Hand-over after the customer visit: radio-controlled tracked slope mower

The customer makes grounds machinery and sells through dealers to contractors who keep road, rail and canal banks. Those contractors want people off the steepest banks. They need a radio-controlled tracked mower with a flail head in front and a recovery winch behind. Plan on 150 a year.

**Work**
- Banks up to 55 degrees, at any heading, often wet and soft. Average ground pressure below 30 kPa.
- Cut at least 1 m wide, at heights from 30 to 80 mm, and on level verges reach 150 mm past the tracks on either side.
- Take in standing brush, but close the mouth from the hand control when traffic is near.
- The head follows the ground by itself and may carry 50 kg of earth and brush. The front mount must lift 7.4 kN at its face, for other tools later.
- The winch pulls 20 kN.
- At least 7 km/h between sites, and three hours of ordinary mowing without refuelling or recharging.

**Transport**
- It rides, head down, on the contractors' trailers, with a bed of 4.0 by 1.6 m. Mass at most 1,700 kg.
- Height below 1.3 m with the head down, to pass under branches.

**Safety and service**
- Loss of radio, or either stop button, must stop the machine and hold it on the bank.
- Guards round moving parts follow ISO 13857.
- Electrics are 12 V, so that dealers' lamps and batteries fit.
- Daily checks without lifting equipment.

Price matters, but this is an upper-middle product: a day lost on a closed road costs the contractor more than a better part.

The maker has an ordinary machinery works with cutting, forming, machining, welding, printing, painting and assembly. It buys from foundries, forges, moulders of plastic and rubber, spring and gear makers, electronics assemblers and hydraulics dealers.

**Design reasoning**

**What a 55-degree bank asks**

I take 1,300 kg for the load cases. Straight up the bank the machine needs 1,300 × 9.81 × sin 55 = 10.4 kN. Across it, the centre of gravity must lie lower than half the width over the tracks divided by tan 55. Other cases are 20 kN on the winch, 7.4 kN on the front mount, and the tracks' full push against a stump.

**Wide on the bank, narrow on the trailer**

Fixed tracks 1,210 mm wide fit the trailer, but need a centre of gravity below 605 / 1.428 = 424 mm. The crankshaft alone lies at 490 mm. Fixed tracks 1,610 mm wide allow 805 / 1.428 = 564 mm, but overhang the bed. So each track slides out 200 mm.

Each track frame has two 60 × 60 × 6 box beams in 80 mm sleeves across the chassis. Spread, 270 mm of beam remains inside. With the whole weight on one track, shared by its two beams, bending is 12.75 kN × 0.424 m / 2 / 18.7 cm³, about 145 MPa in S355. Milled acetal liners take the sliding. A 40 mm cylinder moves each track, and its stroke ends are the stops.

**Power that can bend round corners**

Three hours at 20 kW is 60 kWh. A battery for that weighs some 400 kg; the engine weighs under 170 kg, with about 21 kg of fuel. I choose a 29 kW diesel.

A shaft to the rotor would have to follow 52.5 degrees of lift, 16 of rocking and 400 mm of side shift. Oil does that through two hoses and a thin drain line. One stack of pumps on the flywheel serves each track, the rotor and the cylinders.

Each final drive gives 1,100 Nm. At the track cords' 149 mm radius that is 7.4 kN, or 14.8 kN for both. At 142 rpm it runs 8.0 km/h. The rotor's 68 Nm at 3,000 rpm takes 21 kW, so a steep climb while cutting must be slow.

**Oil that stays over the strainers**

A plain tank would uncover a suction port on a bank. A deck welded in over the three strainers leaves one opening, 70 × 50 mm, at the tank's middle. The breather stands on a central neck, with a vent pipe from each end. By estimate both work at 55 degrees with 17 L in the tank; this needs a tilt test.

**Track units**

Rubber tracks 250 mm wide touch the ground over about 1,180 mm: 12.75 kN / 0.59 m² = 22 kPa. A peak drive pull of 9.2 kN can load the idler with twice that, 18.4 kN, so the recoil spring is set at 20 kN. A flat on the idler's arm runs in slots milled in two 15 mm walls and stops the idler from rolling over. Rollers have sealed ball bearings behind lip seals.

**Lifting, rocking and shifting the head**

Two 50 mm cylinders pull the arms up. Their lever is shortest at the bottom: 2 × 22.6 kN × 155 mm = 7.0 kNm. The mount's 7.4 kN at 437 mm needs 3.2 kNm. A float valve lets the head follow the ground, and a 60 mm pin lets it rock 8 degrees each way. It slides 200 mm each way on two 50 mm bars of 42CrMo4, pushed by one cylinder.

**A mouth that opens for brush**

Twenty hammers reach 160 mm from the rotor's axis, so their tips run at 50 m/s. They are spaced to cut 1,180 mm. A fixed front plate would contain stones but push brush over; an open front would do the reverse. A flap swings through 108 degrees, and ten hanging plates close the gap below it. Back, shell and floor of the housing form a closed box beam, because the push frame above levers on it.

Three V-belts join motor and rotor on the right. Their case stands about 150 mm outside the cut, so close trimming is done on the left.

**Making 150 a year**

Most of the structure is laser-cut plate and sawn tube, folded where needed, welded and powder-coated: a new batch needs no dies. S355 goes mostly where load is high, S235 or DC01 mostly elsewhere. Most bearing seats are finished after welding, and gaps between welded plates are shimmed. At 1,200 a year the rollers justify a casting pattern, and at 3,000 the hammers justify forging dies. The fuel tank is moulded HDPE.

Engine, pumps, motors, cylinders, final drives, tracks, winch, cooler and radio are bought.

**Stop, cables and hoses**

The stop button and the receiver each open two relays. One cuts the valves' supply, so the pumps centre and the spring brakes close; the other cuts the fuel. A slow 30 A fuse feeds the relay board. The battery's two heavy cables have no fuse, so they run in conduit.

The rotor's hoses are 1,320 mm long and arch to the head in a spiral guard. Flat-face couplers let them part. Track hoses rise in a bow that straightens as the tracks spread.

**Assembly and daily care**

The chassis comes first, then lift frame, engine with pumps, tanks, cooler, cage and winch. Track units slide in from the sides. Hood and head go on last. Two doors swing 172 degrees. Hatches open over oil filler, battery and grease valves.

**Check against the brief**

- *55 degrees:* missed so far, for want of grip. The drive pull is met, 14.8 kN against 10.4, or 12.0 at the heavier mass given below. Grip, tipping and the engine's own lubrication are to be tested. First the centre of gravity must be worked out from the pieces: it must lie below 564 mm with the tracks spread, and far enough from the tracks' ends for pointing up or down the bank. Rubber will slip before 55 degrees: holding there takes a grip of tan 55 = 1.43, and wet grass gives less than 1. The winch must then hold at any heading, so its rope needs a lead close to the centre of gravity and clear of the flail when the head points uphill. That lead is still to be worked out, and so is how the controller will know that the rope is taut. Until both are there, the controller bars banks beyond the tested grip, by its tilt sensor. Up and down such banks the winch sets the pace: 25 rpm at 63 mm is 0.6 km/h.
- *Ground pressure:* met, 22 kPa on average, or 25 at the heavier mass, against 30.
- *Cut:* met, 1,180 mm wide, 27, 58 or 89 mm high, and 185 mm past the closed tracks. Spread tracks run 215 mm outside a centred swath.
- *Mouth and ground following:* met in function; thrown stones to be tested.
- *Front mount and 50 kg in the head:* lifting moment met for the mount, 7.0 kNm at the weakest position against 3.2. For the loaded head it isn't shown: its weight and lever are still to be added up. Strength to be proof-loaded.
- *Winch:* the bought unit is rated 20 kN. On the top layer its peak gives 1,250 Nm / 63 mm = 19.8 kN, so the target is just missed there; its continuous torque gives 15 kN. That holds the machine's 12.0 kN, and one layer of 10 mm rope further down the peak gives 1,250 / 53 = 23.6 kN, so the top layer must be run out before a full pull. Whether that will do is still to be asked of the customer; if not, the winch needs more torque. On the third and bottom layer it gives about 1,250 / 43 = 29 kN. A tray of 6 mm plate is estimated at 220 MPa under 20 kN, and 315 at its bolt holes, so 29 kN would take it to 457, past the yield of 355. The tray is therefore 10 mm thick, which brings that to 315 × 29 / 20 × 6 / 10 = 274 or less, for some 7 kg more; to be proof-pulled on the bottom layer, once the posts that carry the winch frame have been worked out for 29 kN too.
- *Speed:* met, 8.0 km/h.
- *Three hours:* about 25 L gives some four hours at 20 kW; to be tested.
- *Trailer and height:* met, about 3.58 × 1.41 m with the head down and centred, and 1.16 m high.
- *Mass:* met by estimate. The design value is 1,300 kg, but adding up the pieces gives nearer 1,450 kg dry, or about 1,490 with fuel and oil, against 1,700. The full figure takes ground pressure to about 25 kPa and the slide beams to 166 MPa. To be weighed.
- *Stop and hold:* met in the circuit, but missed on the steepest wet grass: there the brakes hold only with the rope taut, which waits for its lead; holding on the bank to be tested.
- *Guards:* belt and fan have 8 mm slots; reach distances to be measured, at rotor, tracks and winch as well.
- *12 V and daily access:* met in the layout; the engine's dipstick stands behind the right door.
- *Price:* not costed.

Two more points are open. The push bar may move back some 47 mm under full push, mostly because the bars that the head slides on bend. Pushed 742 mm above their middle and 190 mm apart, the upper one takes 65 kN: 65 / 2 × 242 mm / 12.3 cm³ is about 640 MPa, where it yields at 650, and a push at one end goes past that. Thicker bars must be drawn before release. The welded rotor must be straightened and balanced to G6.3, which needs an outside supplier.

The model below has neither the rope's lead nor a sensor for its pull yet. These two and the tray's proof pull hold up release, because the machine hangs on them. The sum for the winch frame's posts and the thicker bars hold it up too.

design.py (build123d, millimetres) builds the pieces and their assembly, and ends with product, the parts list, where each made piece names the folder of its shop programs. Part 1 of 7:

FILE: design.py
"""Radio-controlled tracked slope mower: a diesel-hydraulic carrier with a flail head and a recovery winch.

X points forward from the sprockets' axis, Y to the left, Z up from the ground. A pair is (x, z) unless it says otherwise.
Sizes ending in _Y are measured from the middle plane and hold on both sides."""

import math
from functools import cache

from build123d import *


SIDES = RIGHT, LEFT = -1, 1
FORE, AFT, LEFTWARD, RIGHTWARD, UP, DOWN = (1, 0, 0), (-1, 0, 0), (0, 1, 0), (0, -1, 0), (0, 0, 1), (0, 0, -1)
STANDING = Align.CENTER, Align.CENTER, Align.MIN
SHIM_PACK, ROLLER_SHIM = 2, 1  # what goes between welded plates is made short, and shimmed to suit

# Tracks
TRACK_Y, TRACK_W, TRACK_LINKS = 480, 250, 46
TREAD, CARCASS, CORD = 23, 28, 12  # tread height, thickness, depth of the cords under the running face
RUN_Z = TREAD + CARCASS
SPROCKET_R, SPROCKET_T, SPROCKET_TEETH = 137, 20, 13
IDLER_R, ROLLER_R = 130, 88
SPROCKET = (0, RUN_Z + SPROCKET_R)
IDLER = (1180, RUN_Z + IDLER_R)
ROLLERS = [(290 + 275 * k, RUN_Z + ROLLER_R) for k in range(3)] + [(210, 370)]
ROLLER_W, LUG_WAY, ROLLER_WEB = 160, 76, 12  # the guide lugs pass between the two rims
ROLLER_HUB = LUG_WAY + 2 * ROLLER_WEB
FRAME_GAP, FRAME_T = 172, 8
FRAME_IN_Y, FRAME_OUT_Y = TRACK_Y - FRAME_GAP / 2 - FRAME_T, TRACK_Y + FRAME_GAP / 2 + FRAME_T
FRAME_ROOF = (335, 340), (900, 256)
COVER_T, SPROCKET_COVER_T = 4, 6
COVER_BOLTS = [(205, 275), (205, 92)]
GREASE_HATCH, HATCH_BOLTS, GREASE_VALVE = [(476, 178), (638, 178), (638, 272), (476, 272, -34)], [(504, 240)], (590, 244)
IDLER_TRAVEL, GUN_ROOM = (-60, 30), (13, 18)  # back to fit the track, and forward; the grease valve goes with it, and has this room for the gun all the way
MUD_SLOT = (710, 152), (80, 18)
WALL_BOLTS_Z, WALL_TAP = (191, 283), 16
CAP_PCD, CAP_PLUG_D = 104, 32
DRIVE_PILOT, DRIVE_PCD, HUB_PILOT, HUB_PCD = 140, 168, 160, 184  # final drive
DRIVE_RIB_R, DRIVE_RIB_W, DRIVE_RIB_L, DRIVE_RIB_RISE = 100, 50, (500, 600), 2.5  # round the motor, on the inner plate; upper and lower leg
GUIDE_Z, GUIDE_WALLS_X, GUIDE_WALL_T, GUIDE_WALL_Z = 217, (720, 940), 15, (168, 276)
ARM, ARM_WALL, ARM_X, FORK_T = 50, 5, (650, 1135), 6
GUIDE_W, GUIDE_T, GUIDE_X = 100, 10, (685, 1020)  # a bright flat on the idler's arm
GUIDE_SLOT, GUIDE_SLOT_Z, GUIDE_RELIEF = (GUIDE_W + 0.5, GUIDE_T + 0.4), GUIDE_Z + (ARM + GUIDE_T) / 2, 8  # milled in each wall, with reliefs for the flat's corners
TENSIONER_X, TENSIONER_PIN_X, TENSIONER_WALL_T = 430, 672, 20
WALL_BOLTS = [(TENSIONER_X - TENSIONER_WALL_T / 2, z) for z in WALL_BOLTS_Z]
IDLER_CAP_H, IDLER_CAP_SEAT, IDLER_PLUG_D, IDLER_HUB_D, IDLER_HUB_W = 37, 14, 47, 80, 70  # hub
BEARING_6205, BEARING_30206 = (25, 52, 15), (30, 62, 17.25)
CONE_W, CUP_W, CUP_R, CUP_ANGLE, IDLER_SHIM = 16, 14, 24.7, 14, 0.5  # the idler's taper roller bearings stand back to back; shims set 0 to 0.05 of end play
ROLLER_SEAL, IDLER_SEAL, SEAL_W = (32, 52), (38, 62), 7  # dirt seals outside the bearings
ROLLER_SEAT, IDLER_SEAT = ROLLER_HUB / 2 - SEAL_W - BEARING_6205[2], IDLER_HUB_W / 2 - SEAL_W - BEARING_30206[2]  # the bearings' shoulders
IDLER_SHOULDER = IDLER_HUB_W / 2 - SEAL_W - CONE_W - IDLER_SHIM

# Track spread
SPREAD, SLIDE_Z = 200, 255
SLIDE_X = {RIGHT: (330, 730), LEFT: (450, 850)}
SLEEVE, SLEEVE_WALL, BEAM, BEAM_WALL, BEAM_L = 80, 5, 60, 6, 600
LINER, LINER_L, PAD_T, COLLAR = SLEEVE - 2 * SLEEVE_WALL - 0.6, 30, 8, (136, 92, 10)
# Sleeves and beams are EN 10305-5 precision tube; the liners are milled to suit each batch, and clear the sleeve's seam
BEAM_WAY, COLLAR_T, SEAM_RELIEF, SEAM_RELIEF_D = BEAM + 0.8, 10, 1.5, 20
SEAM_RELIEFS = [(s * ((LINER + SEAM_RELIEF_D) / 2 - SEAM_RELIEF), 0) for s in SIDES]
BEAM_END_T, PAD_SCREWS = 12, [(-14, 0), (14, 0)]
COLLAR_BOLTS = [(a, b) for a in (-54, 54) for b in (-28, 28)]
LUG_REACH, LUG_T = 42, 10
SPREAD_RAM_X = {RIGHT: SLIDE_X[LEFT][0] + SLEEVE / 2 + LUG_REACH, LEFT: SLIDE_X[RIGHT][1] - SLEEVE / 2 - LUG_REACH}

# Hydraulic cylinders as sold
LIFT_RAM = dict(bore=50, rod=30, stroke=200, closed=405, pin=25, base=22, gland=73, grams=(3833, 2712))
SPREAD_RAM = dict(bore=40, rod=25, stroke=200, closed=375, pin=20, base=18, gland=65, grams=(2583, 1660))
SHIFT_RAM = dict(bore=40, rod=25, stroke=400, closed=575, pin=20, base=18, gland=65, grams=(3681, 2423))
FLAP_RAM = dict(bore=32, rod=20, stroke=100, closed=245, pin=16, base=14, gland=53, grams=(1313, 718))
BANJO = 22  # from the bore to the hose
LUG_GAP, FLAP_LUG_GAP = SPREAD_RAM["rod"] + 1, FLAP_RAM["rod"] + 1

# Chassis
TUB_X, TUB_Y, TUB_T = (-364, 1140), 256, 6
FLOOR_Z, DECK_Z, BOW_Z = 170, 480, 570
DECK_TOP = DECK_Z + TUB_T
SILL_Y, SILL_T, SILL_WEB = 344, 8, (1006, 285)  # web
SILL_BOLTS = [(524, 526), (774, 472)]  # they keep the tapped holes for side guards clean
BELLY_X, BELLY_BOLTS = (0, 1010), [(a, b) for a in (-102, 102) for b in (-126, 126)]  # (x, y)
BOW_SLOT, STERN_SLOT, HOSE_SLOT = (-90, 258), (-212, 300), (60, 40, 16)  # for hoses, (y, z)
DRIVE_WINDOW, LIFT_WINDOW = ((405, 375), (230, 100, 30)), ((740, 368), (100, 66, 25))  # for hoses
COUPLER_AT, COUPLER_PITCH, COUPLER_L, COUPLER_STEM, COUPLER_T, COUPLER_FOOT_T = (948, -312, 578), 58, 270, 34, 12, 10
ROTOR_HOSE_D = 28
COUPLER_RISE, COUPLER_SPLAY = 27, 28  # up and outward, so that the hoses can rise in a wide bend behind the lifted head

# Engine, pumps and tanks
CRANK_Z, FAN_Z, BELL_X, FAN_BELT_X, FAN_UNION_X, FAN_PULLEY_D = 490, 690, 290, -228, -368, 120
ALTERNATOR, ALTERNATOR_PULLEY_D = (158, 630), 68  # (y, z)
BELT_GUARD_X, BELT_GUARD, GUARD_SLOT = (-308, -212), [(80, 410), (225, 590), (225, 783), (93, 915)], 8  # (y, z); slots to ISO 13857
MOUNT_X, MOUNT_Y, MOUNT_Z, MOUNT_H, ENGINE_FOOT_T = (-120, 160), 195, 350, 50, 10
SAE5_PILOT, SAE5_PCD = 314.3, 333.4  # flywheel housing SAE 5
SAE_B_PILOT, SAE_B_BOLTS = 101.6, 146  # pump flange SAE B
SAE_A_PILOT, SAE_A_BOLTS = 82.55, 106.4  # pump and motor flange SAE A
ADAPTER_R, ADAPTER_T, ADAPTER_SPIGOT, PUMP_L, PUMP_FLANGE = 180, 12, 3, 160, 14
PUMP_X = [BELL_X + ADAPTER_T + PUMP_L * k for k in (0, 2, 3)]
PORT_Y, PORT_Z, PORT_BLOCK_Z, PUMP_TOP = 90, 395, CRANK_Z - 122, CRANK_Z + 66
TAIL_X, TAIL_FOOT_T, TAIL_BOLTS = 790, 8, [(730, s * 20) for s in SIDES]  # the fifth mount, under the pumps' tail; (x, y)
TAIL_Z = PORT_BLOCK_Z - TAIL_FOOT_T - MOUNT_H
TAIL_SEAT_T = TAIL_Z - SLIDE_Z - SLEEVE // 2
CASE_PORTS_X, CASE_PORT_Y, CASE_PORT_Z = (400, 560, 690), 76, CRANK_Z + 45  # travel pump out and in, rotor pump out
CHARGE_INLET, ELBOW_X, ELBOW_TAIL = (576, 135, 452), 898, 30
CHARGE_PORT, CHARGE_TAIL = (CHARGE_INLET[0], 76, CHARGE_INLET[2]), 50
BRAKE_VALVE_X, BRAKE_VALVE_FOOT_T = PUMP_X[0] + PUMP_L, 6
BRAKE_VALVE_BOLTS = [(BRAKE_VALVE_X + s * 22, s * 34) for s in SIDES]  # (x, y)
COUPLING_X, COUPLING_PCD, COUPLING_T = 250, 200, 8
TANK_X, TANK_Y, TANK_Z, TANK_T = (945, 1130), 240, 298, 3
TANK_BOLTS = [(x, s * 273) for s in SIDES for x in (1030, 1110)]  # (x, y)
TANK_PORTS = [(1088, -110), (1030, 0)]  # (x, y): return filter, filler
NECK_D, NECK_WALL, NECK_H, BAFFLE_Y = 48.3, 4, 135, -60
VENT_D, VENT_HOLE_D, VENT_WALL, VENT_Y, VENT_H, VENT_BEND = 12, 12.2, 1.5, 205, 118, 36
SUCTIONS, TANK_BOSS_H, OIL_PORT = [(y, 345) for y in (-140, 60, CHARGE_INLET[1])], 20, 33  # (y, z): gear, rotor and travel pump; ports ISO 9974 M33 x 2
SUMP_Z, SUMP_INLET = 368, (70, 50)  # a deck over the strainers, open only at the tank's middle
SHELF_Z, SHELF_T, MAT_T = 658, 6, 10
STRAP_PAD_T, STRAP_GAP = 6, 4  # foam, squeezed by a third
SHELF_POSTS = [(x, s * 120) for s in SIDES for x in (600, 900)]  # (x, y)
FUEL_X, FUEL_Y, FUEL_TOP, FUEL_WALL = (570, 960), (-225, 130), (945, 800), 4
FUEL_NECK, FUEL_OUTLET = (670, 40, 948), (FUEL_X[0], 85, 895)
FUEL_NECK_D, FUEL_OUTLET_D, FUEL_THREAD, FUEL_NECK_H = 44, 14, 48, 22
STRAP_Y, STRAP_BOLTS_X = -60, (548, 982)
BATTERY_X, BATTERY_Y, BATTERY_H = (606, 884), (140, 315), 190  # EN 50342 case L3
CLEAT_H, CLEAT_PLAY = 40, 0.8
BATTERY_BOLTS = [(584, 205), (906, 205)]  # (x, y)
VALVE_X, VALVE_Y, VALVE_SECTIONS, VALVE_PITCH, VALVE_PORTS_APART, VALVE_FOOT_T = 450, 185, 6, 32, 42, 10
VALVE_BOLTS = [(VALVE_X + a, VALVE_Y + b) for a in (-112, 112) for b in (-31, 31)]  # (x, y)
AIR_CLEANER, SILENCER = (-232, 862), (232, 820)  # (y, z)
CLEANER_RIM_X, CLEANER_RIM_D, CLEANER_CLIPS = -85, 144, (35, 95, 215)
STACK = (-100, -190, 1012)

# Guard cage and winch frame
TUBE, TUBE_WALL = 50, 3
HOOP_X, HOOP_W, HOOP_WALL, HOOP_Y, HOOP_Z, FOOT_T = 525, 60, 4, 295, 1027, 12
HOOP_BOLTS_X = (HOOP_X - 53, HOOP_X + 53)
RAIL_Z, POST_X, POST_Y, REAR_TUBE_Z, PLUG_T = 1018, -395, 335, 225, 20
EAR_T = 8
EYE_Y, EYE_BOSS_H = 152, 34
LAMP_X, LAMP_Y, LAMP_Z = 596, 255, 1034
BEACON_X, BEACON_Y, STOP_Y, AERIAL_Y = -305, -140, 50, 235
ROOF_Z, ROOF_T = 1000, 4
WINCH_FRAME = [(POST_X - TUBE / 2, 445), (-840, 445), (-875, 510), (POST_X - TUBE / 2, 945)]
TRAY_Z, TRAY_X, TRAY_T = 434, -890, 10
WINCH = (-780, 540)
BRAKE_PIPE = (20, -235, 110), (10, -222, 136), (-30, -145, 128), (-40, -130, 92)
WINCH_BOLTS = [(WINCH[0] + a, b) for a in (-45, 45) for b in (-127, 127)]  # (x, y)
FAIRLEAD_Z, FAIRLEAD_BOLT_Y, FAIRLEAD_T, HOOK = 515, 127, 5, (-950, 420)

# Cooler and rear cowl
COOLER_X, COOLER_Z, COOLANT_CAP = (-535, -435), (372, 922), (-485, 190)  # cap (x, y)
COOLER_BOX_X, COOLER_BOX_Z, COOLER_BOX_T = (-580, -312), (345, 940), 4
COOLER_BOLTS = [(-485, 470), (-515, 626), (-485, 840)]
CHEEK_RIB_X, CHEEK_RIB = -456, (20, 560)
COOLER_BOX_BOLTS = [(-338, z) for z in (385, 455, 525, 595)]
COWL_X, COWL_DEPTH, COWL_Z = -594, 52, (335, 946)
COWL_SCREWS = [(-562, 430), (-562, 860)]
GRILLE_W, GRILLE_Z = 496, (385, 912)
GRILLE_RIVETS = [(s * 237, z) for s in SIDES for z in (398, 648, 898)]  # (y, z)
CLIP_BOLT = -275, 395
GUARD_BOLTS, GUARD_T = [(-283, 592), (-175, 592)], 3
ISOLATOR_BOX, ISOLATOR_SCREWS = (-187, 492), [(-38, 40), (38, 40)]

# Hood
HOOD_T, MESH_T = 2, 1.5
HOOD_Y = SILL_Y + HOOD_T
SHOULDER_Z, SHOULDER_LEAN = 865, 0.25
DOOR_VENTS = [[(-3, 662), (47, 822), (193, 825), (218, 680)], [(268, 833), (428, 833), (443, 660), (293, 668)]]
NOSE_VENT = [(618, 786), (798, 728), (818, 590), (638, 612)]
DOOR_MESH, VENT_HOLE, VENT_PITCH = (-22, 462, 644, 850), 6, 11  # x0, x1, z0, z1
NOSE_MESH = [(600, 582), (836, 568), (836, 746), (600, 806)]
DOOR_RIVETS = [(-13, 705), (-13, 841), (230, 841), (453, 841), (453, 653), (256, 653)]
NOSE_RIVETS = [(611, 592), (609, 793), (825, 738), (827, 578)]
CLINCH_HOLE = 8.7
HINGE_X, HINGE_Z, HINGE_L, HINGE_D, HINGE_LEAF = 530, 645, 130, 16, 3
HINGE_HOLES, DOOR_SWING = [(36, -45), (36, 0), (36, 45)], 172  # holes from the pin
LATCH, LATCH_L, LATCH_ANGLE, LATCH_T, LATCH_SHIM, LATCH_SHOULDER = (62, 532), 160, 135, 5, 0.3, 8
NOSE_SCREWS, NOSE_CROWN, NOSE_TIP = [(600, 553), (860, 513)], (562, -262, 985), (1222, -235, 737)
OIL_HATCH_AT, OIL_HATCH, HATCH_LAP = (1068, -55), (200, 270), 24  # (x, y) and size of the opening over filler and filter
OIL_HATCH_SCREWS = [(a * (OIL_HATCH[0] + HATCH_LAP) / 2, b * (OIL_HATCH[1] - HATCH_LAP) / 2) for a in SIDES for b in SIDES]
BATTERY_WAY, BATTERY_HATCH = [(594, 575), (880, 528), (880, 735), (594, 850)], [(585, 544), (893, 498), (893, 763), (585, 890)]  # on the left
BATTERY_HATCH_SCREWS = [(604, 866), (872, 755)]

# Electrics on the bulkhead, (y, z)
BULKHEAD_T, BULKHEAD_Z = 6, (650, 975)
BULKHEAD_X = HOOP_X - HOOP_W / 2 - BULKHEAD_T
CONTROLLER, BOARD, RECEIVER, TILT_SENSOR, HORN = (-150, 895), (75, 905), (225, 895), (20, 705), (30, 910)
UNIT_FOOT_T, HORN_FOOT = 5, 58
BOARD_SIZE, BOARD_T, STANDOFF = (160, 90), 1.6, 10
BOARD_HOLES = [(a, b) for a in (-74, -8, 74) for b in (-27, 39)]
BOX_X, BOX_Y, BOX_H, BOX_WALL, BOX_LID_T = 95, (-112, 56), 46, 3, 5  # the board's sealed box, about the board's middle
BOX_BOLTS, BOX_SCREWS = [(s * 82, -60) for s in SIDES], [(s * (BOX_X - 6), y) for s in SIDES for y in (BOX_Y[0] + 6, BOX_Y[1] - 6)]
POWER_GLAND, SIGNAL_GLAND, GLAND_L, GLAND_RISE = (20, 9.6), (16, 7), 22, 19  # thread and bore
GLANDS = {"J1": (6, POWER_GLAND), "J2": (52, POWER_GLAND), "J3": (-64, SIGNAL_GLAND), "J4": (-32, SIGNAL_GLAND)}
BOARD_PINS = {"J1": ["BAT", "GND"], "J5": ["RUN", "START"], "J2": ["START", "GND", "GND", "DRIVE", "DRIVE", "AUX", "LOGIC"],
              "J3": ["COIL_A", "COIL_B", "STOP_B", "STOP_A"], "J4": ["STOP_A", "STOP_B", "LOGIC", "LOGIC", "GND", "RUN"]}
UPRIGHT_TIES, LEVEL_TIES = [(-150, 690), (105, 672), (205, 672), (245, 680)], [(150, 730), (-190, 730)]  # cable ties, by the way the cable runs
TIE_HOLE, TIE_SPAN, DECK_TIES, ROOF_TIE_X, LAMP_TIE_Y = 7, 18, [(200, 243), (0, 243)], -266, 130

# Sockets of the bought units. Plugs: width, height (none if round), depth in the socket
PLUGS = {"Deutsch 2": (11, 16, 14), "Deutsch 3": (15.5, 16, 14), "Deutsch 4": (15.5, 16, 14), "Deutsch 8": (24.5, 16, 14), "Deutsch 12": (33.5, 16, 14),
         "M12 5": (15, None, 9), "M23 16": (28, None, 12), "SMA": (8, None, 4)}
SOCKET_X, SERVO_Z = BULKHEAD_X - 20, CRANK_Z + 116
SOCKETS = {  # unit, plug, the socket's foot, the way out
    "power": ("Controller", "Deutsch 8", (SOCKET_X, -75, 830), DOWN),
    "bus": ("Controller", "M12 5", (SOCKET_X, -120, 830), DOWN),
    "pumps": ("Controller", "Deutsch 12", (SOCKET_X, -168, 830), DOWN),
    "valves": ("Controller", "M23 16", (SOCKET_X, -225, 830), DOWN),
    "lights": ("Controller", "Deutsch 8", (BULKHEAD_X - 40, -74, 930), AFT),
    "engine bus": ("Controller", "M12 5", (BULKHEAD_X - 40, -74, 860), AFT),
    "radio stop": ("Receiver", "Deutsch 4", (SOCKET_X - 6, 197, 840), DOWN),
    "radio bus": ("Receiver", "M12 5", (SOCKET_X - 6, 252, 840), DOWN),
    "radio aerial": ("Receiver", "SMA", (BULKHEAD_X - 46, 200, 930), AFT),
    "tilt in": ("Tilt sensor", "M12 5", (SOCKET_X, TILT_SENSOR[0] - 23, TILT_SENSOR[1]), RIGHTWARD),
    "tilt out": ("Tilt sensor", "M12 5", (SOCKET_X, TILT_SENSOR[0] + 23, TILT_SENSOR[1]), LEFTWARD),
    "valve block": ("Valve block", "M23 16", (VALVE_X - 104, -VALVE_Y, DECK_TOP + 62), AFT),
    "right pump": ("Travel pump", "Deutsch 3", (PUMP_X[0] + PUMP_L / 2, 10, SERVO_Z), RIGHTWARD),
    "left pump": ("Travel pump", "Deutsch 3", (PUMP_X[1] - PUMP_L / 2, 10, SERVO_Z), RIGHTWARD),
    "rotor pump": ("Rotor pump", "Deutsch 3", (PUMP_X[1] + PUMP_L / 2, 10, SERVO_Z), RIGHTWARD),
    "brake valve": ("Brake valve", "Deutsch 3", (BRAKE_VALVE_X, -16, SERVO_Z + 12), RIGHTWARD),
    "engine": ("Engine", "Deutsch 2", (190, 60, 740), FORE),
    "governor": ("Engine", "M12 5", (190, -60, 780), FORE),
}
FUSE_BAR_T, FUSE_REACH, FUSE_H = 3, 38, 16  # the main fuse stands on a bar on the battery's stud
PLUS = BATTERY_X[1] - 25, 282, DECK_TOP + BATTERY_H
STUDS = {  # M8: unit, the face under the lug, the stud's axis, the way the cable leaves
    "plus": ("Battery", PLUS, UP, AFT),
    "minus": ("Battery", (BATTERY_X[0] + 25, 282, DECK_TOP + BATTERY_H), UP, (-1, -1, 0)),
    "starter": ("Engine", (180, 172, 650), UP, FORE),
    "earth": ("Engine", (20, -145, 475), RIGHTWARD, AFT),
    "isolator in": ("Isolator", (ISOLATOR_BOX[0], 46 - TUB_Y, ISOLATOR_BOX[1] + 15), LEFTWARD, FORE),
    "isolator out": ("Isolator", (ISOLATOR_BOX[0], 46 - TUB_Y, ISOLATOR_BOX[1] - 15), LEFTWARD, FORE),
    "fuse": ("Main fuse", (PLUS[0], PLUS[1] - FUSE_REACH, PLUS[2] + FUSE_BAR_T + FUSE_H), UP, AFT),
    "board earth": ("Engine", (200, 20, 710), FORE, UP),
}
STUD_L = 14

# Lift, float pivot and side shift
PIVOT, RAM_BASE, RAM_EYE, RAM_Y = (1100, 225), (830, 436), (1385, 405), 296
LIFT_RANGE, PIVOT_PIN = (-16, 36.5), LIFT_RAM["pin"]  # the cylinders' whole stroke
LIFT_ARM_T, LIFT_ARM_GAP, PIVOT_BOSS_D, PIVOT_BOSS_L = 12, 32, 56, 78
LIFT_BEAM_X, LIFT_BEAM, LIFT_BEAM_L, TOOL_PLATE_T = 1469, 100, 2 * RAM_Y + LIFT_ARM_GAP, 12
FLOAT_Z, FLOAT, HEAD_ROLL = 300, 8, 4
FLOAT_PIN, FLOAT_BOSS_D, FLOAT_BOSS_X, PEG_R, PEG_D = 60, 75, (1409, 1531), 95, 25
CARRIER_X, CARRIER_T, CARRIER_RIB_Y, CARRIER_RIB_MOUTH = 1533, 25, 100, 44
FLOAT_CAP_T, END_WASHER_D, END_WASHER_T = 10, 62, 6
THRUST_D, THRUST_T, FLOAT_HEAD_D, FLOAT_HEAD_T, FLOAT_BOLTS, FLOAT_TAP = 90, 2, 90, 12, [(s * 15, 0) for s in SIDES], 24
FLOAT_SEAT_D, FLOAT_SEAT_L, FLOAT_FILLET = 75, 18, 6  # the pin's step in the carrier plate
FLOAT_PIN_X = FLOAT_BOSS_X[0] - THRUST_T - 0.5
PIN_HEAD_T, PIN_FLAT, KEEPER_W = 5, 14, 12  # a keeper lies against a flat on each lift pin's head
WIPER, WIPER_W, BUSH_L, SHIFT_SLEEVE_D, SHIFT_SLEEVE_L = (50, 60), 5, 40, 70, 258
SHIFT = 200
BAR_X, BAR_Z, BAR_D, BAR_BRACKET_T = CARRIER_X + CARRIER_T + LUG_REACH, (205, 395), 50, 12
PIVOT_BUSH_D, FLOAT_BUSH_D, SHIFT_BUSH_D = PIVOT_PIN + 3, FLOAT_PIN + 5, BAR_D + 5  # wrapped bushes ISO 3547
BAR_Y = SHIFT_SLEEVE_L / 2 + SHIFT + 11 + BAR_BRACKET_T
SHIFT_RAM_Y, SHIFT_PORT_RISE = 205, 58

# Flail head, as if level
HEAD_Y, HEAD_T = 600, 8
HEAD_OUT_Y = HEAD_Y + HEAD_T
BACK_X, BACK_T = BAR_X + LUG_REACH, 4
SHELL = [(1755, 190), (1755, 330), (1850, 435), (2065, 435), (2145, 383)]  # its front edge laps under the flap's hinge
CROWN_Y, CROWN_DROP = 200, 120
CROWN_EDGE = [(SHELL[0][0], HEAD_Y), (SHELL[0][0], 584), (1848, CROWN_Y)]  # (x, y), where the back's crown lies on the shell
HEAD_FLOOR_Z, HEAD_DRAIN_D, HEAD_DRAINS_Y = 196, 10, (-570, -310, 310, 570)  # a floor closes back and shell to a box beam, which drains at its ends and beside its ribs
HEAD_RIB = [(BACK_X + BACK_T, HEAD_FLOOR_Z + BACK_T), (SHELL[0][0], HEAD_FLOOR_Z + BACK_T), (*SHELL[1], 12), (1811, 392), (BACK_X + BACK_T, 415, -10)]  # across the box, behind the bar brackets
LUG_GUSSET = 70, 40  # its depth at the side plate and at the rib
ROTOR = (1950, 245)
ROTOR_D, ROTOR_WALL, ROTOR_L, JOURNAL = 114.3, 8, 1168, 40
ROTOR_KEY, KEY_SEAT = (12, 8, 36), JOURNAL / 2 - 5  # DIN 6885 A
HAMMERS, HAMMER_PITCH, HAMMER_TURN, HAMMER_PIN_R, HAMMER_L = 20, 57, 72, 85, 75
HAMMER_EYE_D, HAMMER_EYE_W, HAMMER_GAP, HAMMER_HOLE = 21, 40, 42, 14.5
PULLEY_D, PULLEY_W, BELT_L, BELT_PITCH, BELT_ANGLE = 125, 50, 1082, 15, 117  # XPA belts
BELT_CENTRES = (BELT_L - math.pi * PULLEY_D) / 2
MOTOR = (ROTOR[0] + BELT_CENTRES * math.cos(math.radians(BELT_ANGLE)), ROTOR[1] + BELT_CENTRES * math.sin(math.radians(BELT_ANGLE)))
MOTOR_SLIDE, MOTOR_FLANGE_R = (-17, 11), 50  # to fit and to tighten the belts
MOTOR_PORT_RISE, MOTOR_PORTS_Z, UNION_L, FERRULE_L = 65, (-155, -205), 80, 55
JACK_H, JACK_GAP, JACK_T, JACK_HEAD = 26, 24, 12, 6.4
UCF_SIZE, UCF_BOLTS, UCF_HOLE, UCF_FLANGE, UCF_H = 130, 102, 16, 16, 51  # flange bearing UCF208, for M14
UCF_SCREW_HOLE, UCF_SCREW_HEAD, UCF_SCREW_L = 14.5, 27, 50  # DIN 7991 M14
ROTOR_SLOT, SLOT_TONGUE, SLOT_COVER_T = 56, 38, 3
BEARING_Y = HEAD_OUT_Y + SLOT_COVER_T
PULLEY_Y = BEARING_Y + UCF_H
IDLE_JOURNAL, IDLE_FLOAT = JOURNAL - 0.02, 3  # g6; the idle bearing finds its own place along it, whatever the welded head's width
SET_SCREW_Z, SET_SCREW_L, SET_SCREW_ANGLES = 41, 8, (0, 120)  # two M8 x 1 in each bearing's inner ring
CASE_W, CASE_DEPTH, CASE_T, CASE_POSTS = 180, 128, 3, (121, 216)
GROUND_ROLLER, GROUND_ROLLER_WALL, GROUND_ROLLER_L = (1700, 98), 4, 1160
GROUND_HUB_Y = GROUND_ROLLER_L / 2 + 8
GROUND_SEAT, GROUND_FLOAT, STUB_FLATS = GROUND_HUB_Y - SEAL_W - BEARING_6205[2], 1, 36  # the roller floats endwise on its stubs
SKID_Y, SKID_W, SKID_T = 620, 60, 8
SKID_Z = FLOAT_Z - (FLOAT_Z - (SKID_Y + SKID_W / 2) * math.sin(math.radians(HEAD_ROLL))) / math.cos(math.radians(HEAD_ROLL))
SKID_HEEL, SKID_RAKE = (1690, SKID_Z - 0.75), 4.5  # lowered, the head rides on its roller, with the skids just clear
SKID_BOLTS, HEIGHT_STEPS = [(1778, 138), (2255, 178), (2305, 190)], (0, 22, 44)  # skids and roller are set for a cut of 27, 58 or 89 mm
HEAD_SOLE, WEB_WAIST = [(1686, 62), (2300, 112)], 75  # beside the rotor, the skid's web laps the side plate by 12 mm at the highest cut
WING, WING_RIB_W = [(2290, 282), (2112, 435)], 25
FLAP_HINGE, FLAP_PIN, FLAP_SWING, FLAP_Y, FLAP_T = (2080, 470), 20, 108, 589, 3
FLAP, FLAP_BEAM_Z = [(2062, 455), (2062, 685), (2102, 730)], 640
FLAP_BEAM_WALL, FLAP_LEVER_TIP = 4, 16  # the levers' depth at the beam's upper wall
FLAP_EYE, FLAP_RAM_Y = (2030, 505), 150
FLAP_BASE = (FLAP_EYE[0] - FLAP_RAM["closed"], FLAP_EYE[1])
LIP_T, LIP_BOLTS_Y = 8, [185 * k for k in range(-3, 4)]
CURTAIN_PIVOT, CURTAIN_ROD_D, HANGER_Y = (2177, 770), 16, 574  # a row of plates hangs from the shut flap down to the skids' soles at the lowest cut
CURTAIN_PLATES, CURTAIN_L, CURTAIN_T, CURL_R, CURL = 10, 190, 3, 8.5, 285
CURTAIN_ROD_END, CURTAIN_ROD_TAP = HANGER_Y + HEAD_T / 2, 28
CURTAIN_PITCH = 2 * (HANGER_Y - HEAD_T) / CURTAIN_PLATES
CURTAIN_W = CURTAIN_PITCH - 1.2
SKIRT_Y, SKIRT_Z, SKIRT_W, SKIRT_BOLTS = 482, 225, 220, [(0, y) for y in (-80, 0, 80)]
PUSH_W, PUSH_H, KNEE_T, PUSH_SLEEVE_D, PUSH_HOLE = 30, 40, 5, 26, 17
PUSH_BAR_W, PUSH_LEG_W, PUSH_WALL = 60, 50, 4  # they bear all that the tracks can push, anywhere along the bar
PUSH_OUT_Y = HEAD_Y - SHIM_PACK
PUSH_Y = PUSH_OUT_Y - PUSH_W / 2
PUSH_LEGS = [((1905, 445), (1885, 890), 25), ((2025, 445), (1965, 905), 65)]  # foot, top, bolt above the foot
PUSH_ARM_AT, PUSH_ARM_L, PUSH_BOLT, PUSH_RISE, HORN_L = (1875, 925), 425, 70, 16, 185

# Fits: a pin in its reamed hole or bush; a boss in the hole in which it is welded; a bearing's pressed ring (N7, m6)
PLAY, WELD_FIT, PRESS = 0.08, 0.3, 0.02
IDLER_SEAT_D = BEARING_30206[1] - PRESS / 2  # K7: this outer ring stands still

# Fasteners by thread: pitch; across flats, head height and flange diameter of DIN 6921 bolts and DIN 6923 nuts
PITCH = {3: 0.5, 4: 0.7, 6: 1, 8: 1.25, 10: 1.5, 12: 1.75, 14: 2, 16: 2, 20: 2.5, 33: 2}
FLANGE_HEAD = {6: (10, 6.6, 14.2), 8: (13, 8.1, 18), 10: (15, 9.2, 22.3), 12: (16, 11.5, 26.6), 16: (21, 14.4, 35)}
CIRCLIP = {16: (1, 15.2, 2.2), 20: (1.2, 19, 2.6), 25: (1.2, 23.9, 3)}  # DIN 471: thickness, groove, width


# ---------------------------------------------------------------- Features that many pieces share


def polar(centre, radius, degrees):
    return centre[0] + radius * math.cos(math.radians(degrees)), centre[1] + radius * math.sin(math.radians(degrees))


def bolt_circle(centre, pcd, count, start=0):
    return [polar(centre, pcd / 2, start + 360 * k / count) for k in range(count)]


def heading(a, b):
    return math.degrees(math.atan2(b[1] - a[1], b[0] - a[0]))


def at(x, y, z, way=UP, x_way=None):
    """A place whose z points along way."""
    return Location(Plane((x, y, z), x_way or (UP if way[0] else FORE), way))


def beside(point, y):
    return point[0], y, point[1]


def slant(degrees):
    return math.cos(math.radians(degrees)), 0, math.sin(math.radians(degrees))


def side_view(thickness):
    """The sketch plane of a plate that stands lengthwise, centred on y = 0."""
    return Plane.XZ.offset(-thickness / 2)


def outline(points, r=0, mode=Mode.ADD):
    """A closed outline in the open sketch. Corners are rounded by r or by their own third number; a negative one is a chamfer."""
    corners = []
    for k, point in enumerate(points):
        here, size = Vector(*point[:2]), point[2] if len(point) > 2 else r
        back, on = ((Vector(*points[(k + step) % len(points)][:2]) - here).normalized() for step in (-1, 1))
        half = math.radians(back.get_angle(on)) / 2
        leg = size / math.tan(half) if size > 0 else -size
        crown = here + (back + on).normalized() * (size / math.sin(half) - size) if size > 0 else None
        corners.append((here + back * leg, crown, here + on * leg))
    edges = []
    for (start, crown, end), following in zip(corners, corners[1:] + corners[:1]):
        if crown is not None:
            edges.append(Edge.make_three_point_arc(start, crown, end))
        elif (end - start).length > 1e-6:
            edges.append(Edge.make_line(start, end))
        if (following[0] - end).length > 1e-6:
            edges.append(Edge.make_line(end, following[0]))
    add(Face(Wire(edges)), mode=mode)


def oblong(x0, x1, y0, y1, r=0, mode=Mode.ADD):
    outline([(x0, y0), (x1, y0), (x1, y1), (x0, y1)], r, mode)


def discs(points, d, mode=Mode.ADD):
    with Locations(*points):
        Circle(d / 2, mode=mode)


def holes(points, d):
    discs(points, d, Mode.SUBTRACT)


def block(x0, x1, y0, y1, z0, z1, r=0, mode=Mode.ADD):
    """A block in the open part, with all edges rounded by r."""
    solid = Solid.make_box(abs(x1 - x0), abs(y1 - y0), abs(z1 - z0), Plane((min(x0, x1), min(y0, y1), min(z0, z1))))
    add(solid.fillet(r, solid.edges()) if r else solid, mode=mode)


def boss(start, way, d, length, mode=Mode.ADD):
    add(Solid.make_cylinder(d / 2, length, Plane(start, z_dir=way)), mode=mode)


def bore(start, way, d, depth):
    boss(start, way, d, depth, Mode.SUBTRACT)


def sockets(unit):
    """Adds a bought unit's sockets and terminal studs to the open part."""
    for owner, plug, foot, way in SOCKETS.values():
        w, h, depth = PLUGS[plug]
        for rim, start, mode in ((2.5, -1, Mode.ADD), (0.3, 2, Mode.SUBTRACT)) if owner == unit else ():
            with BuildSketch(Plane(foot, FORE if way[1] else LEFTWARD, way).offset(start)) as section:
                RectangleRounded(w + 2 * rim, h + 2 * rim, rim) if h else Circle(w / 2 + rim)
            extrude(section.sketch, amount=depth + 2 - start, mode=mode)
        if owner == unit:
            for pin in (-w / 4, 0, w / 4) if h else (0,):
                boss(Vector(foot) + Vector(FORE if way[1] else LEFTWARD) * pin, way, 1.6, depth + 1)
    for owner, seat, way, _ in STUDS.values():
        if owner == unit:
            boss(seat, -Vector(way), 18, 16)
            boss(seat, way, 8, STUD_L)


def turned(profile):
    """A piece turned about z; the profile is (radius, z)."""
    with BuildPart() as piece:
        with BuildSketch(Plane.XZ):
            outline(profile)
        revolve(axis=Axis.Z)
    return piece.part


def mirrored(half):
    return half + [(r, -z, *corner) for r, z, *corner in half[::-1]]


def ring(outside, inside, length, edge=0.5):
    return turned([(inside / 2, 0, -edge), (outside / 2, 0, -edge), (outside / 2, length, -edge), (inside / 2, length, -edge)])


def washer(outside, inside, t):
    return ring(outside, inside, t, 0)


def tapped_end(thread, z, depth):
    """The profile of a blind tapped hole in the end face at z, from its mouth to the drill's point. Its depth runs along +z or -z."""
    way, core = math.copysign(1, depth), (thread - PITCH[thread]) / 2
    drilled = z + depth + way * 3 * PITCH[thread]
    return [(thread / 2, z), (thread / 2, z + depth), (core, z + depth), (core, drilled), (0, drilled + way * core * math.tan(math.radians(20)))]


def tapped_hole(thread, depth):
    """Sinks a blind tapped hole along -z at the open places."""
    core = round(thread - PITCH[thread], 1) / 2
    drilled = depth + 2 * PITCH[thread]
    profile = [(0, 0), (thread / 2, 0), (thread / 2, -depth), (core, -depth), (core, -drilled), (0, -drilled - 0.6 * core)]
    add(Solid.revolve(Face(Wire.make_polygon([(r, 0, z) for r, z in profile])), 360, Axis.Z), mode=Mode.SUBTRACT)


def box_tube(w, h, wall, length, start=0, end=0):
    """Box section along z, w wide in x. Its ends are mitred about y by start and end degrees."""
    rise = [w * math.tan(math.radians(angle)) for angle in (start, end)]
    with BuildPart() as tube:
        with BuildSketch(Plane.XY.offset(-2 * w)):
            RectangleRounded(w, h, 2 * wall)
            RectangleRounded(w - 2 * wall, h - 2 * wall, wall, mode=Mode.SUBTRACT)
        extrude(amount=length + 4 * w)
        with BuildSketch(side_view(2 * h)):
            outline([(-w, -rise[0]), (w, rise[0]), (w, length + rise[1]), (-w, length - rise[1])])
        extrude(amount=2 * h, mode=Mode.INTERSECT)
    return tube.part


def folded(facets, t, r):
    """Sheet of thickness t, folded with inner radius r. facets are its outer faces as polygons in space, the first one
    anticlockwise from outside. Each is folded from the first earlier one with which it shares an edge; other shared edges are seams."""
    rims, folds = [list(facets[0])], []
    sides = lambda rim: list(zip(rim, rim[1:] + rim[:1]))
    for facet in map(list, facets[1:]):
        parent, edge = next((k, e) for k, rim in enumerate(rims) for e in sides(rim) if e in sides(facet) or e[::-1] in sides(facet))
        rims.append(facet[::-1] if edge in sides(facet) else facet)
        folds.append((parent, len(rims) - 1, edge))
    normals = [sum((Vector(a).cross(Vector(b)) for a, b in sides(rim)), Vector()).normalized() for rim in rims]
    owner = {edge: k for k, rim in enumerate(rims) for edge in sides(rim)}
    bent = {e for _, _, edge in folds for e in (edge, edge[::-1])}
    along = lambda edge: (Vector(edge[1]) - Vector(edge[0])).normalized()
    turn = lambda edge: normals[owner[edge]].get_signed_angle(normals[owner[edge[::-1]]], along(edge))

    def setback(edge):
        if edge[::-1] not in owner:
            return 0
        reach = math.tan(math.radians(abs(turn(edge))) / 2)
        return (r + t * (turn(edge) > 0)) * reach if edge in bent else t * reach + 0.5

    ends = {edge: [None, None] for edge in owner}
    for rim, normal in zip(rims, normals):
        for before, after in sides(sides(rim)):
            u, v = along(before), along(after)
            ends[before][1] = ends[after][0] = Vector(after[0]) + (v * setback(before) - u * setback(after)) / u.cross(v).dot(normal)
    for _, _, edge in folds:
        way, both = along(edge), (ends[edge], ends[edge[::-1]])
        relief = [t * (sum(point in rim for rim in rims) > 2) for point in edge]
        first = max(both[0][0].dot(way), both[1][1].dot(way)) + relief[0]
        last = min(both[0][1].dot(way), both[1][0].dot(way)) - relief[1]
        for pair, marks in zip(both, ((first, last), (last, first))):
            pair[:] = [point + way * (mark - point.dot(way)) for point, mark in zip(pair, marks)]
    with BuildPart() as sheet:
        for rim, normal in zip(rims, normals):
            points = [point for edge in sides(rim) for point in ends[edge]]
            extrude(Face(Wire.make_polygon([a for a, b in sides(points) if (a - b).length > 1e-4])), amount=t, dir=-normal)
        for parent, _, edge in folds:
            (a, b), down = ends[edge], -normals[parent]
            axis = Axis(a + down * (r + t), along(edge)) if turn(edge) > 0 else Axis(a - down * r, -along(edge))
            revolve(Face(Wire.make_polygon([a, b, b + down * t, a + down * t])), axis, abs(turn(edge)))
    return sheet.part


def strip(profile, y0, y1):
    """The facets of a strip between y0 and y1 that follows the profile; its metal lies to the right of the profile's run."""
    return [[(a[0], y0, a[1]), (b[0], y0, b[1]), (b[0], y1, b[1]), (a[0], y1, a[1])] for a, b in zip(profile, profile[1:])]


def in_plane(a, b, c, x, z):
    """The point at x and z in the plane through a, b and c."""
    normal = (Vector(b) - Vector(a)).cross(Vector(c) - Vector(a))
    return x, a[1] - (normal.X * (x - a[0]) + normal.Z * (z - a[2])) / normal.Y, z


def across(points):
    return [(x, -y, z) for x, y, z in points]


def perforation(w, h, pitch, margin=22):
    """Staggered rows of holes in a panel: the first hole, the two pitches and the two counts."""
    steps = pitch, round(pitch * 0.87, 1)
    counts = int((w - 2 * margin - pitch / 2) // steps[0]) + 1, int((h - 2 * margin) // steps[1]) + 1
    return ((w - (counts[0] - 0.5) * steps[0]) / 2, (h - (counts[1] - 1) * steps[1]) / 2), steps, counts


def perforated(w, h, hole, pitch, rivets):
    """A vent panel with square holes and a plain rim for its rivets."""
    first, steps, counts = perforation(w, h, pitch)
    centres = [(first[0] + (i + j % 2 / 2) * steps[0], first[1] + j * steps[1]) for i in range(counts[0]) for j in range(counts[1])]
    openings = [Wire.make_rect(hole, hole, Plane((*centre, 0))) for centre in centres] + [Wire.make_circle(2.1, Plane((*centre, 0))) for centre in rivets]
    with BuildPart() as panel:
        extrude(Face(Wire.make_rect(w, h, Plane((w / 2, h / 2, 0))), openings), amount=MESH_T, dir=UP, clean=False)
    return panel.part


# ---------------------------------------------------------------- Standard parts


@cache
def make_flange_bolt(d, length):
    flats, height, flange = FLANGE_HEAD[d]
    with BuildPart() as bolt:
        with BuildSketch(Plane.XZ):
            outline([(0, -length), (d / 2, -length, -0.6), (d / 2, 0), (flange / 2, 0), (flange / 2, 0.15 * d), (0.6 * flats, 0.28 * d), (0, 0.28 * d)])
        revolve(axis=Axis.Z)
        with BuildSketch():
            RegularPolygon(flats / 2, 6, major_radius=False)
        extrude(amount=height)
    return bolt.part


@cache
def make_flange_nut(d):
    flats, _, flange = FLANGE_HEAD[d]
    with BuildPart() as nut:
        with BuildSketch():
            RegularPolygon(flats / 2, 6, major_radius=False)
        extrude(amount=d)
        boss((0, 0, 0), UP, flange, 0.2 * d)
        bore((0, 0, 0), UP, d, d)
    return nut.part


@cache
def make_socket_screw(d, length, head, height):
    with BuildPart() as screw:
        with BuildSketch(Plane.XZ):
            outline([(0, -length), (d / 2, -length, -0.1 * d), (d / 2, 0), (head / 2, 0), (head / 2, height, -0.1 * d), (0, height)])
        revolve(axis=Axis.Z)
        with BuildSketch(Plane.XY.offset(height)):
            RegularPolygon(0.4 * d, 6, major_radius=False)
        extrude(amount=-height / 2, mode=Mode.SUBTRACT)
    return screw.part


def make_hexagon(flats, thread, height):
    with BuildPart() as nut:
        with BuildSketch():
            RegularPolygon(flats / 2, 6, major_radius=False)
            holes([(0, 0)], thread)
        extrude(amount=height)
    return nut.part


def make_hex_bolt(d, length, flats, height):
    with BuildPart() as bolt:
        with BuildSketch():
            RegularPolygon(flats / 2, 6, major_radius=False)
        extrude(amount=height)
        boss((0, 0, 0), DOWN, d, length)
    return bolt.part


@cache
def make_rivet():
    grip = HOOD_T + MESH_T
    return turned([(0, 1.7), (4.2, 1.7, 1.2), (4.2, 0), (2, 0), (2, -grip), (2.9, -grip), (2.9, -grip - 4, 1.5), (0, -grip - 4)])


def make_countersunk_screw(d, length, head):
    with BuildPart() as screw:
        add(turned([(0, 0), (head / 2, 0), (d / 2, (d - head) / 2), (d / 2, -length, -1), (0, -length)]))
        with BuildSketch():
            RegularPolygon(5, 6, major_radius=False)
        extrude(amount=-4.5, mode=Mode.SUBTRACT)
    return screw.part


def make_seal(shaft, seat, width):
    """A lip seal in a steel case; its back, at z = width, faces the dirt."""
    lip, rim = shaft / 2, seat / 2
    return turned([(rim, 0, -0.4), (rim, width), (lip, width), (lip, 1.5), (lip + 1.5, 1.5), (lip + 1.5, width - 2), (rim - 1.5, width - 2), (rim - 1.5, 0)])


def make_clinch_nut():
    return turned([(3, -0.9), (CLINCH_HOLE / 2, -0.9), (CLINCH_HOLE / 2, 0), (5.5, 0), (5.5, 4), (3, 4)])


@cache
def make_circlip(d):
    t, groove, width = CIRCLIP[d]
    with BuildPart() as clip:
        with BuildSketch():
            Circle(groove / 2 + width)
            oblong(-6, 6, -groove / 2 - width - 1.5, 0, 1)
            holes([(0, 0)], groove)
            oblong(-2, 2, -d, 0, mode=Mode.SUBTRACT)
            holes([(s * 4, -groove / 2 - width + 0.5) for s in SIDES], 2)
        extrude(amount=t)
    return clip.part


@cache
def make_bearing_inner(size):
    inside, outside, width = size
    return ring(inside + 0.32 * (outside - inside), inside, width, 0.3)


@cache
def make_bearing_outer(size):
    inside, outside, width = size
    return ring(outside, inside + 0.32 * (outside - inside) + 0.1, width, 0.3)


def raceway(z):
    return CUP_R + z * math.tan(math.radians(CUP_ANGLE)), z


def make_taper_cup():
    """Its back lies on z = 0."""
    r = BEARING_30206[1] / 2
    return turned([raceway(0), (r, 0, -1), (r, CUP_W), raceway(CUP_W)])


def make_taper_cone():
    """The inner ring with its rollers and cage, as it sits in the cup."""
    r, back = BEARING_30206[0] / 2, BEARING_30206[2]
    (small, low), (large, high) = raceway(3), raceway(CUP_W)
    return turned([(r, back - CONE_W, -0.3), (r + 4, back - CONE_W), (r + 4, low), (small - 0.05, low), (large - 0.05, high), (r + 8, high), (r + 8, back), (r, back, -1)])


def make_key(w, h, length):
    """DIN 6885 A, lying along z with its seat on x = 0."""
    with BuildPart() as key:
        with BuildSketch(Plane.YZ):
            SlotOverall(length, w, rotation=90)
        extrude(amount=h)
    return key.part


def ram_sizes(ram):
    """From the rear pin: the shoulder, the barrel's front end, and the two oil ports."""
    neck = ram["pin"] + 4
    front = ram["closed"] - neck - 12
    return neck, front, (neck + ram["base"] + 4, front - ram["gland"])


def ram_eye(ram, x, way):
    boss((x, -ram["rod"] / 2, 0), (0, 1, 0), 2 * ram["pin"], ram["rod"])
    block(x, x + way * (ram["pin"] + 5), -ram["rod"] / 2 + 1, ram["rod"] / 2 - 1, -0.8 * ram["pin"], 0.8 * ram["pin"])
    bore((x, -ram["rod"] / 2, 0), (0, 1, 0), ram["pin"] + 0.1, ram["rod"])


def make_ram_barrel(ram, port_way):
    """The rear pin lies along y at the origin, the rod points to +x."""
    neck, front, ports = ram_sizes(ram)
    with BuildPart() as barrel:
        boss((neck, 0, 0), FORE, ram["bore"] + 10, front - neck)
        chamfer(barrel.edges().filter_by(GeomType.CIRCLE), 2)
        for x in ports:
            boss((x, 0, 0), port_way, 20, ram["bore"] / 2 + BANJO)
        bore((neck + ram["base"], 0, 0), FORE, ram["bore"], ram["stroke"] + 0.8 * ram["bore"])
        bore((front, 0, 0), AFT, ram["rod"] + 0.1, ram["gland"] + 2)
        ram_eye(ram, 0, 1)
    return barrel.part


def make_ram_rod(ram):
    neck = ram_sizes(ram)[0]
    tail = neck + ram["base"]
    with BuildPart() as rod:
        boss((tail, 0, 0), FORE, ram["bore"] - 0.1, 0.8 * ram["bore"])
        boss((tail, 0, 0), FORE, ram["rod"], ram["closed"] - neck - tail + 2)
        ram_eye(ram, ram["closed"], -1)
    return rod.part


def headed_pin(d, grip):
    """A pin with its head on z = 0 and a DIN 471 groove behind the grip."""
    t, groove, _ = CIRCLIP[d]
    r, top, bottom = (d - PLAY) / 2, -grip - 0.6, -grip - 0.7 - t
    return turned([(0, PIN_HEAD_T), (d / 2 + 5, PIN_HEAD_T, -1), (d / 2 + 5, 0), (r, 0), (r, top), (groove / 2, top), (groove / 2, bottom), (r, bottom), (r, bottom - 5, -1.5), (0, bottom - 5)])


# ---------------------------------------------------------------- Chassis


def spread_pin_y(side):
    """Where the rod's and the barrel's pins of a spread cylinder stand."""
    rod = FRAME_IN_Y - LUG_REACH
    return side * rod, side * (rod - SPREAD_RAM["closed"])

def make_tub():
    rear, front = TUB_X
    wall = [(rear, FLOOR_Z), (front, FLOOR_Z), (front, BOW_Z), (935, BOW_Z), (935, DECK_Z), (-110, DECK_Z), (-110, 600), (-130, 620), (rear, 620)]
    floor = [(rear, TUB_Y, FLOOR_Z), (front, TUB_Y, FLOOR_Z), (front, -TUB_Y, FLOOR_Z), (rear, -TUB_Y, FLOOR_Z)]
    with BuildPart() as tub:
        add(folded([floor, *([(x, s * TUB_Y, z) for x, z in wall] for s in SIDES)], TUB_T, 14))
        with BuildSketch(side_view(600)):
            with Locations(*[(x, SLIDE_Z) for s in SIDES for x in SLIDE_X[s]]):
                RectangleRounded(SLEEVE + WELD_FIT, SLEEVE + WELD_FIT, 10)
            discs([PIVOT], PIVOT_PIN)
            discs([RAM_BASE], LIFT_RAM["pin"])
            discs([*COOLER_BOX_BOLTS, *GUARD_BOLTS, CLIP_BOLT], 6)
            for centre, size in (DRIVE_WINDOW, LIFT_WINDOW):
                with Locations(centre):
                    RectangleRounded(*size)
        extrude(amount=600, mode=Mode.SUBTRACT)
        for s in SIDES:
            with BuildSketch(Plane.XZ):
                holes_at = [(x + a, SLIDE_Z + b) for x in SLIDE_X[s] for a, b in COLLAR_BOLTS]
                oblong(SPREAD_RAM_X[s] - 29, SPREAD_RAM_X[s] + 29, SLIDE_Z - 30, SLIDE_Z + 48, 20)
                discs(holes_at, 6)
                if s == RIGHT:
                    discs([(ISOLATOR_BOX[0] + a, ISOLATOR_BOX[1] + b) for a, b in ISOLATOR_SCREWS], 6)
                    discs([ISOLATOR_BOX], 22.5)
            extrude(amount=-s * 300, mode=Mode.SUBTRACT)
        with BuildSketch(Plane.XY.offset(FLOOR_Z)):
            for x in BELLY_X:
                oblong(x - 85, x + 85, -115, 115, 25)
                discs([(x + a, b) for a, b in BELLY_BOLTS], 6)
        extrude(amount=TUB_T, mode=Mode.SUBTRACT)
    return tub.part


def tub_end(top, slot):
    with BuildPart() as plate:
        with BuildSketch(Plane.YZ):
            outline([(-TUB_Y, FLOOR_Z, 20), (TUB_Y, FLOOR_Z, 20), (TUB_Y, top), (-TUB_Y, top)], 3)
            with Locations(slot):
                RectangleRounded(*HOSE_SLOT, mode=Mode.SUBTRACT)
        extrude(amount=TUB_T)
    return plate.part


def make_edge_trim(w, h, r):
    """Self-gripping rubber edge strip, laid round a hose window."""
    with BuildPart() as trim:
        with BuildSketch():
            RectangleRounded(w + 12, h + 12, r + 6)
            RectangleRounded(w - 6, h - 6, r - 3, mode=Mode.SUBTRACT)
        extrude(amount=TUB_T / 2 + 2, both=True)
        with BuildSketch():
            Rectangle(2 * w, 2 * h)
            RectangleRounded(w, h, r, mode=Mode.SUBTRACT)
        extrude(amount=TUB_T / 2 - 0.3, both=True, mode=Mode.SUBTRACT)
    return trim.part


def make_bow_plate():
    return tub_end(BOW_Z, BOW_SLOT)


def make_stern_plate():
    return tub_end(COOLER_Z[0] - 8, STERN_SLOT)


def make_deck():
    """Drawn as the left one; the right one is the same plate turned over."""
    edge = SILL_Y - SILL_T
    with BuildPart() as deck:
        with BuildSketch(Plane.XY.offset(-TUB_T / 2)):
            outline([(-108, 236), (320, 236), (320, 108), (920, 108), (920, 262), (860, 262), (860, edge), (-108, edge)], 4)
            oblong(VALVE_X - 98, VALVE_X + 98, VALVE_Y - 36, VALVE_Y + 36, 10, Mode.SUBTRACT)
            holes([(x, HOOP_Y) for x in HOOP_BOLTS_X], 13.5)
            holes(VALVE_BOLTS + BATTERY_BOLTS, 6)
            holes([(x, y + 8) for x, y in DECK_TIES], TIE_HOLE)
        extrude(amount=TUB_T)
    return deck.part


def make_sill():
    """Follows the track under the doors, and runs down to carry the outer ends of the lift's pins."""
    with BuildPart() as sill:
        with BuildSketch(side_view(SILL_T)):
            outline([(-112, 400), (770, 400), (900, 312), (1062, 183), (1142, 183, 30), (1142, 265, 30), (1000, 362), (866, 398), (866, 478), (896, 478), (896, 522),
                     (250, 628), (158, 622), (45, 570), (-112, 492)], 8)
            holes([PIVOT], PIVOT_PIN)
            holes([RAM_BASE], LIFT_RAM["pin"])
            holes([LATCH], 8)
            holes(NOSE_SCREWS + SILL_BOLTS, 6)
        extrude(amount=SILL_T)
    return sill.part


def flat_bar(w, h, t, drilled=(), d=0, r=3):
    """A plate centred on the z axis, standing on z = 0."""
    with BuildPart() as plate:
        with BuildSketch():
            RectangleRounded(w, h, r)
            if drilled:
                holes(drilled, d)
        extrude(amount=t)
    return plate.part


def make_sill_web():
    return flat_bar(100, SILL_Y - SILL_T - TUB_Y, SILL_T)


def make_slide_sleeve():
    return box_tube(SLEEVE, SLEEVE, SLEEVE_WALL, 2 * TUB_Y)


def make_ram_lug():
    """Its foot lies on x = 0."""
    with BuildPart() as lug:
        with BuildSketch(Plane.XY.offset(-LUG_T / 2)):
            outline([(0, -23), (LUG_REACH + 22, -21, 18), (LUG_REACH + 22, 21, 18), (0, 23)])
            holes([(LUG_REACH, 0)], SPREAD_RAM["pin"])
        extrude(amount=LUG_T)
    return lug.part


def make_ram_pin():
    return headed_pin(SPREAD_RAM["pin"], LUG_GAP + 2 * LUG_T)


def make_engine_bracket():
    """The mount stands on the z axis; +x is toward the tub's wall."""
    with BuildPart() as bracket:
        add(folded(strip([(-60, FLOOR_Z + TUB_T), (-60, MOUNT_Z), (TUB_Y - TUB_T - MOUNT_Y, MOUNT_Z)], -45, 45), TUB_T, 8))
        bore((0, 0, MOUNT_Z), DOWN, 14, TUB_T)
    return bracket.part


def make_tail_seat():
    """Bridges the two front sleeves; the tail mount screws into it."""
    return flat_bar(110, 80, TAIL_SEAT_T, [(0, 0)], 12, 6)


def make_tail_foot():
    with BuildPart() as foot:
        with BuildSketch():
            oblong(TAIL_BOLTS[0][0] - 30, TAIL_X + 38, -38, 38, 12)
            holes(TAIL_BOLTS, 11)
            holes([(TAIL_X, 0)], 14)
        extrude(amount=TAIL_FOOT_T)
    return foot.part


def make_pin_keeper():
    return flat_bar(KEEPER_W, 32, PIN_HEAD_T, r=2)


CROSS_Y = POST_Y + TUBE / 2 - PLUG_T - SHIM_PACK


def make_cross_tube():
    return box_tube(TUBE, TUBE, TUBE_WALL, 2 * CROSS_Y)


def make_tube_plug():
    return flat_bar(TUBE, TUBE, PLUG_T, [(0, 0)], 16, 6)


COUPLER_WAY = Vector(slant(COUPLER_RISE)).rotate(Axis.Z, -COUPLER_SPLAY)
COUPLER_BRACKET = Location(Plane(COUPLER_AT, COUPLER_WAY.cross(Vector(LEFTWARD)), COUPLER_WAY))


def make_coupler_foot():
    """Welded all round on the tub's wall, over the lift cylinder and under the tank's cleat; it rises to carry the bracket's whole edge."""
    with BuildPart() as foot:
        with BuildSketch(side_view(COUPLER_FOOT_T)):
            outline([(941, 488), (1100, 530), (1100, BOW_Z - SILL_T), (1000, BOW_Z - SILL_T), (1000, 600), (952, 650), (922, 650), (922, 605), (941, 580)], 5)
        extrude(amount=COUPLER_FOOT_T)
    return foot.part


def make_coupler_bracket():
    """Its front lies on z = 0, and y runs outward. It stands askew on the foot, which leaves a groove for the weld."""
    root = (COUPLER_AT[1] + TUB_Y + COUPLER_FOOT_T - COUPLER_T * COUPLER_WAY.Y) / math.sqrt(1 - COUPLER_WAY.Y ** 2)
    with BuildPart() as bracket:
        with BuildSketch():
            outline([(-COUPLER_PITCH - 22, root), (COUPLER_PITCH, root), (COUPLER_PITCH, 28, 10), (-COUPLER_PITCH, 28, 10), (-COUPLER_PITCH, -10, 20)])
            holes(pair((0, 0), COUPLER_PITCH, 0), 30.5)
        extrude(amount=-COUPLER_T)
    return bracket.part
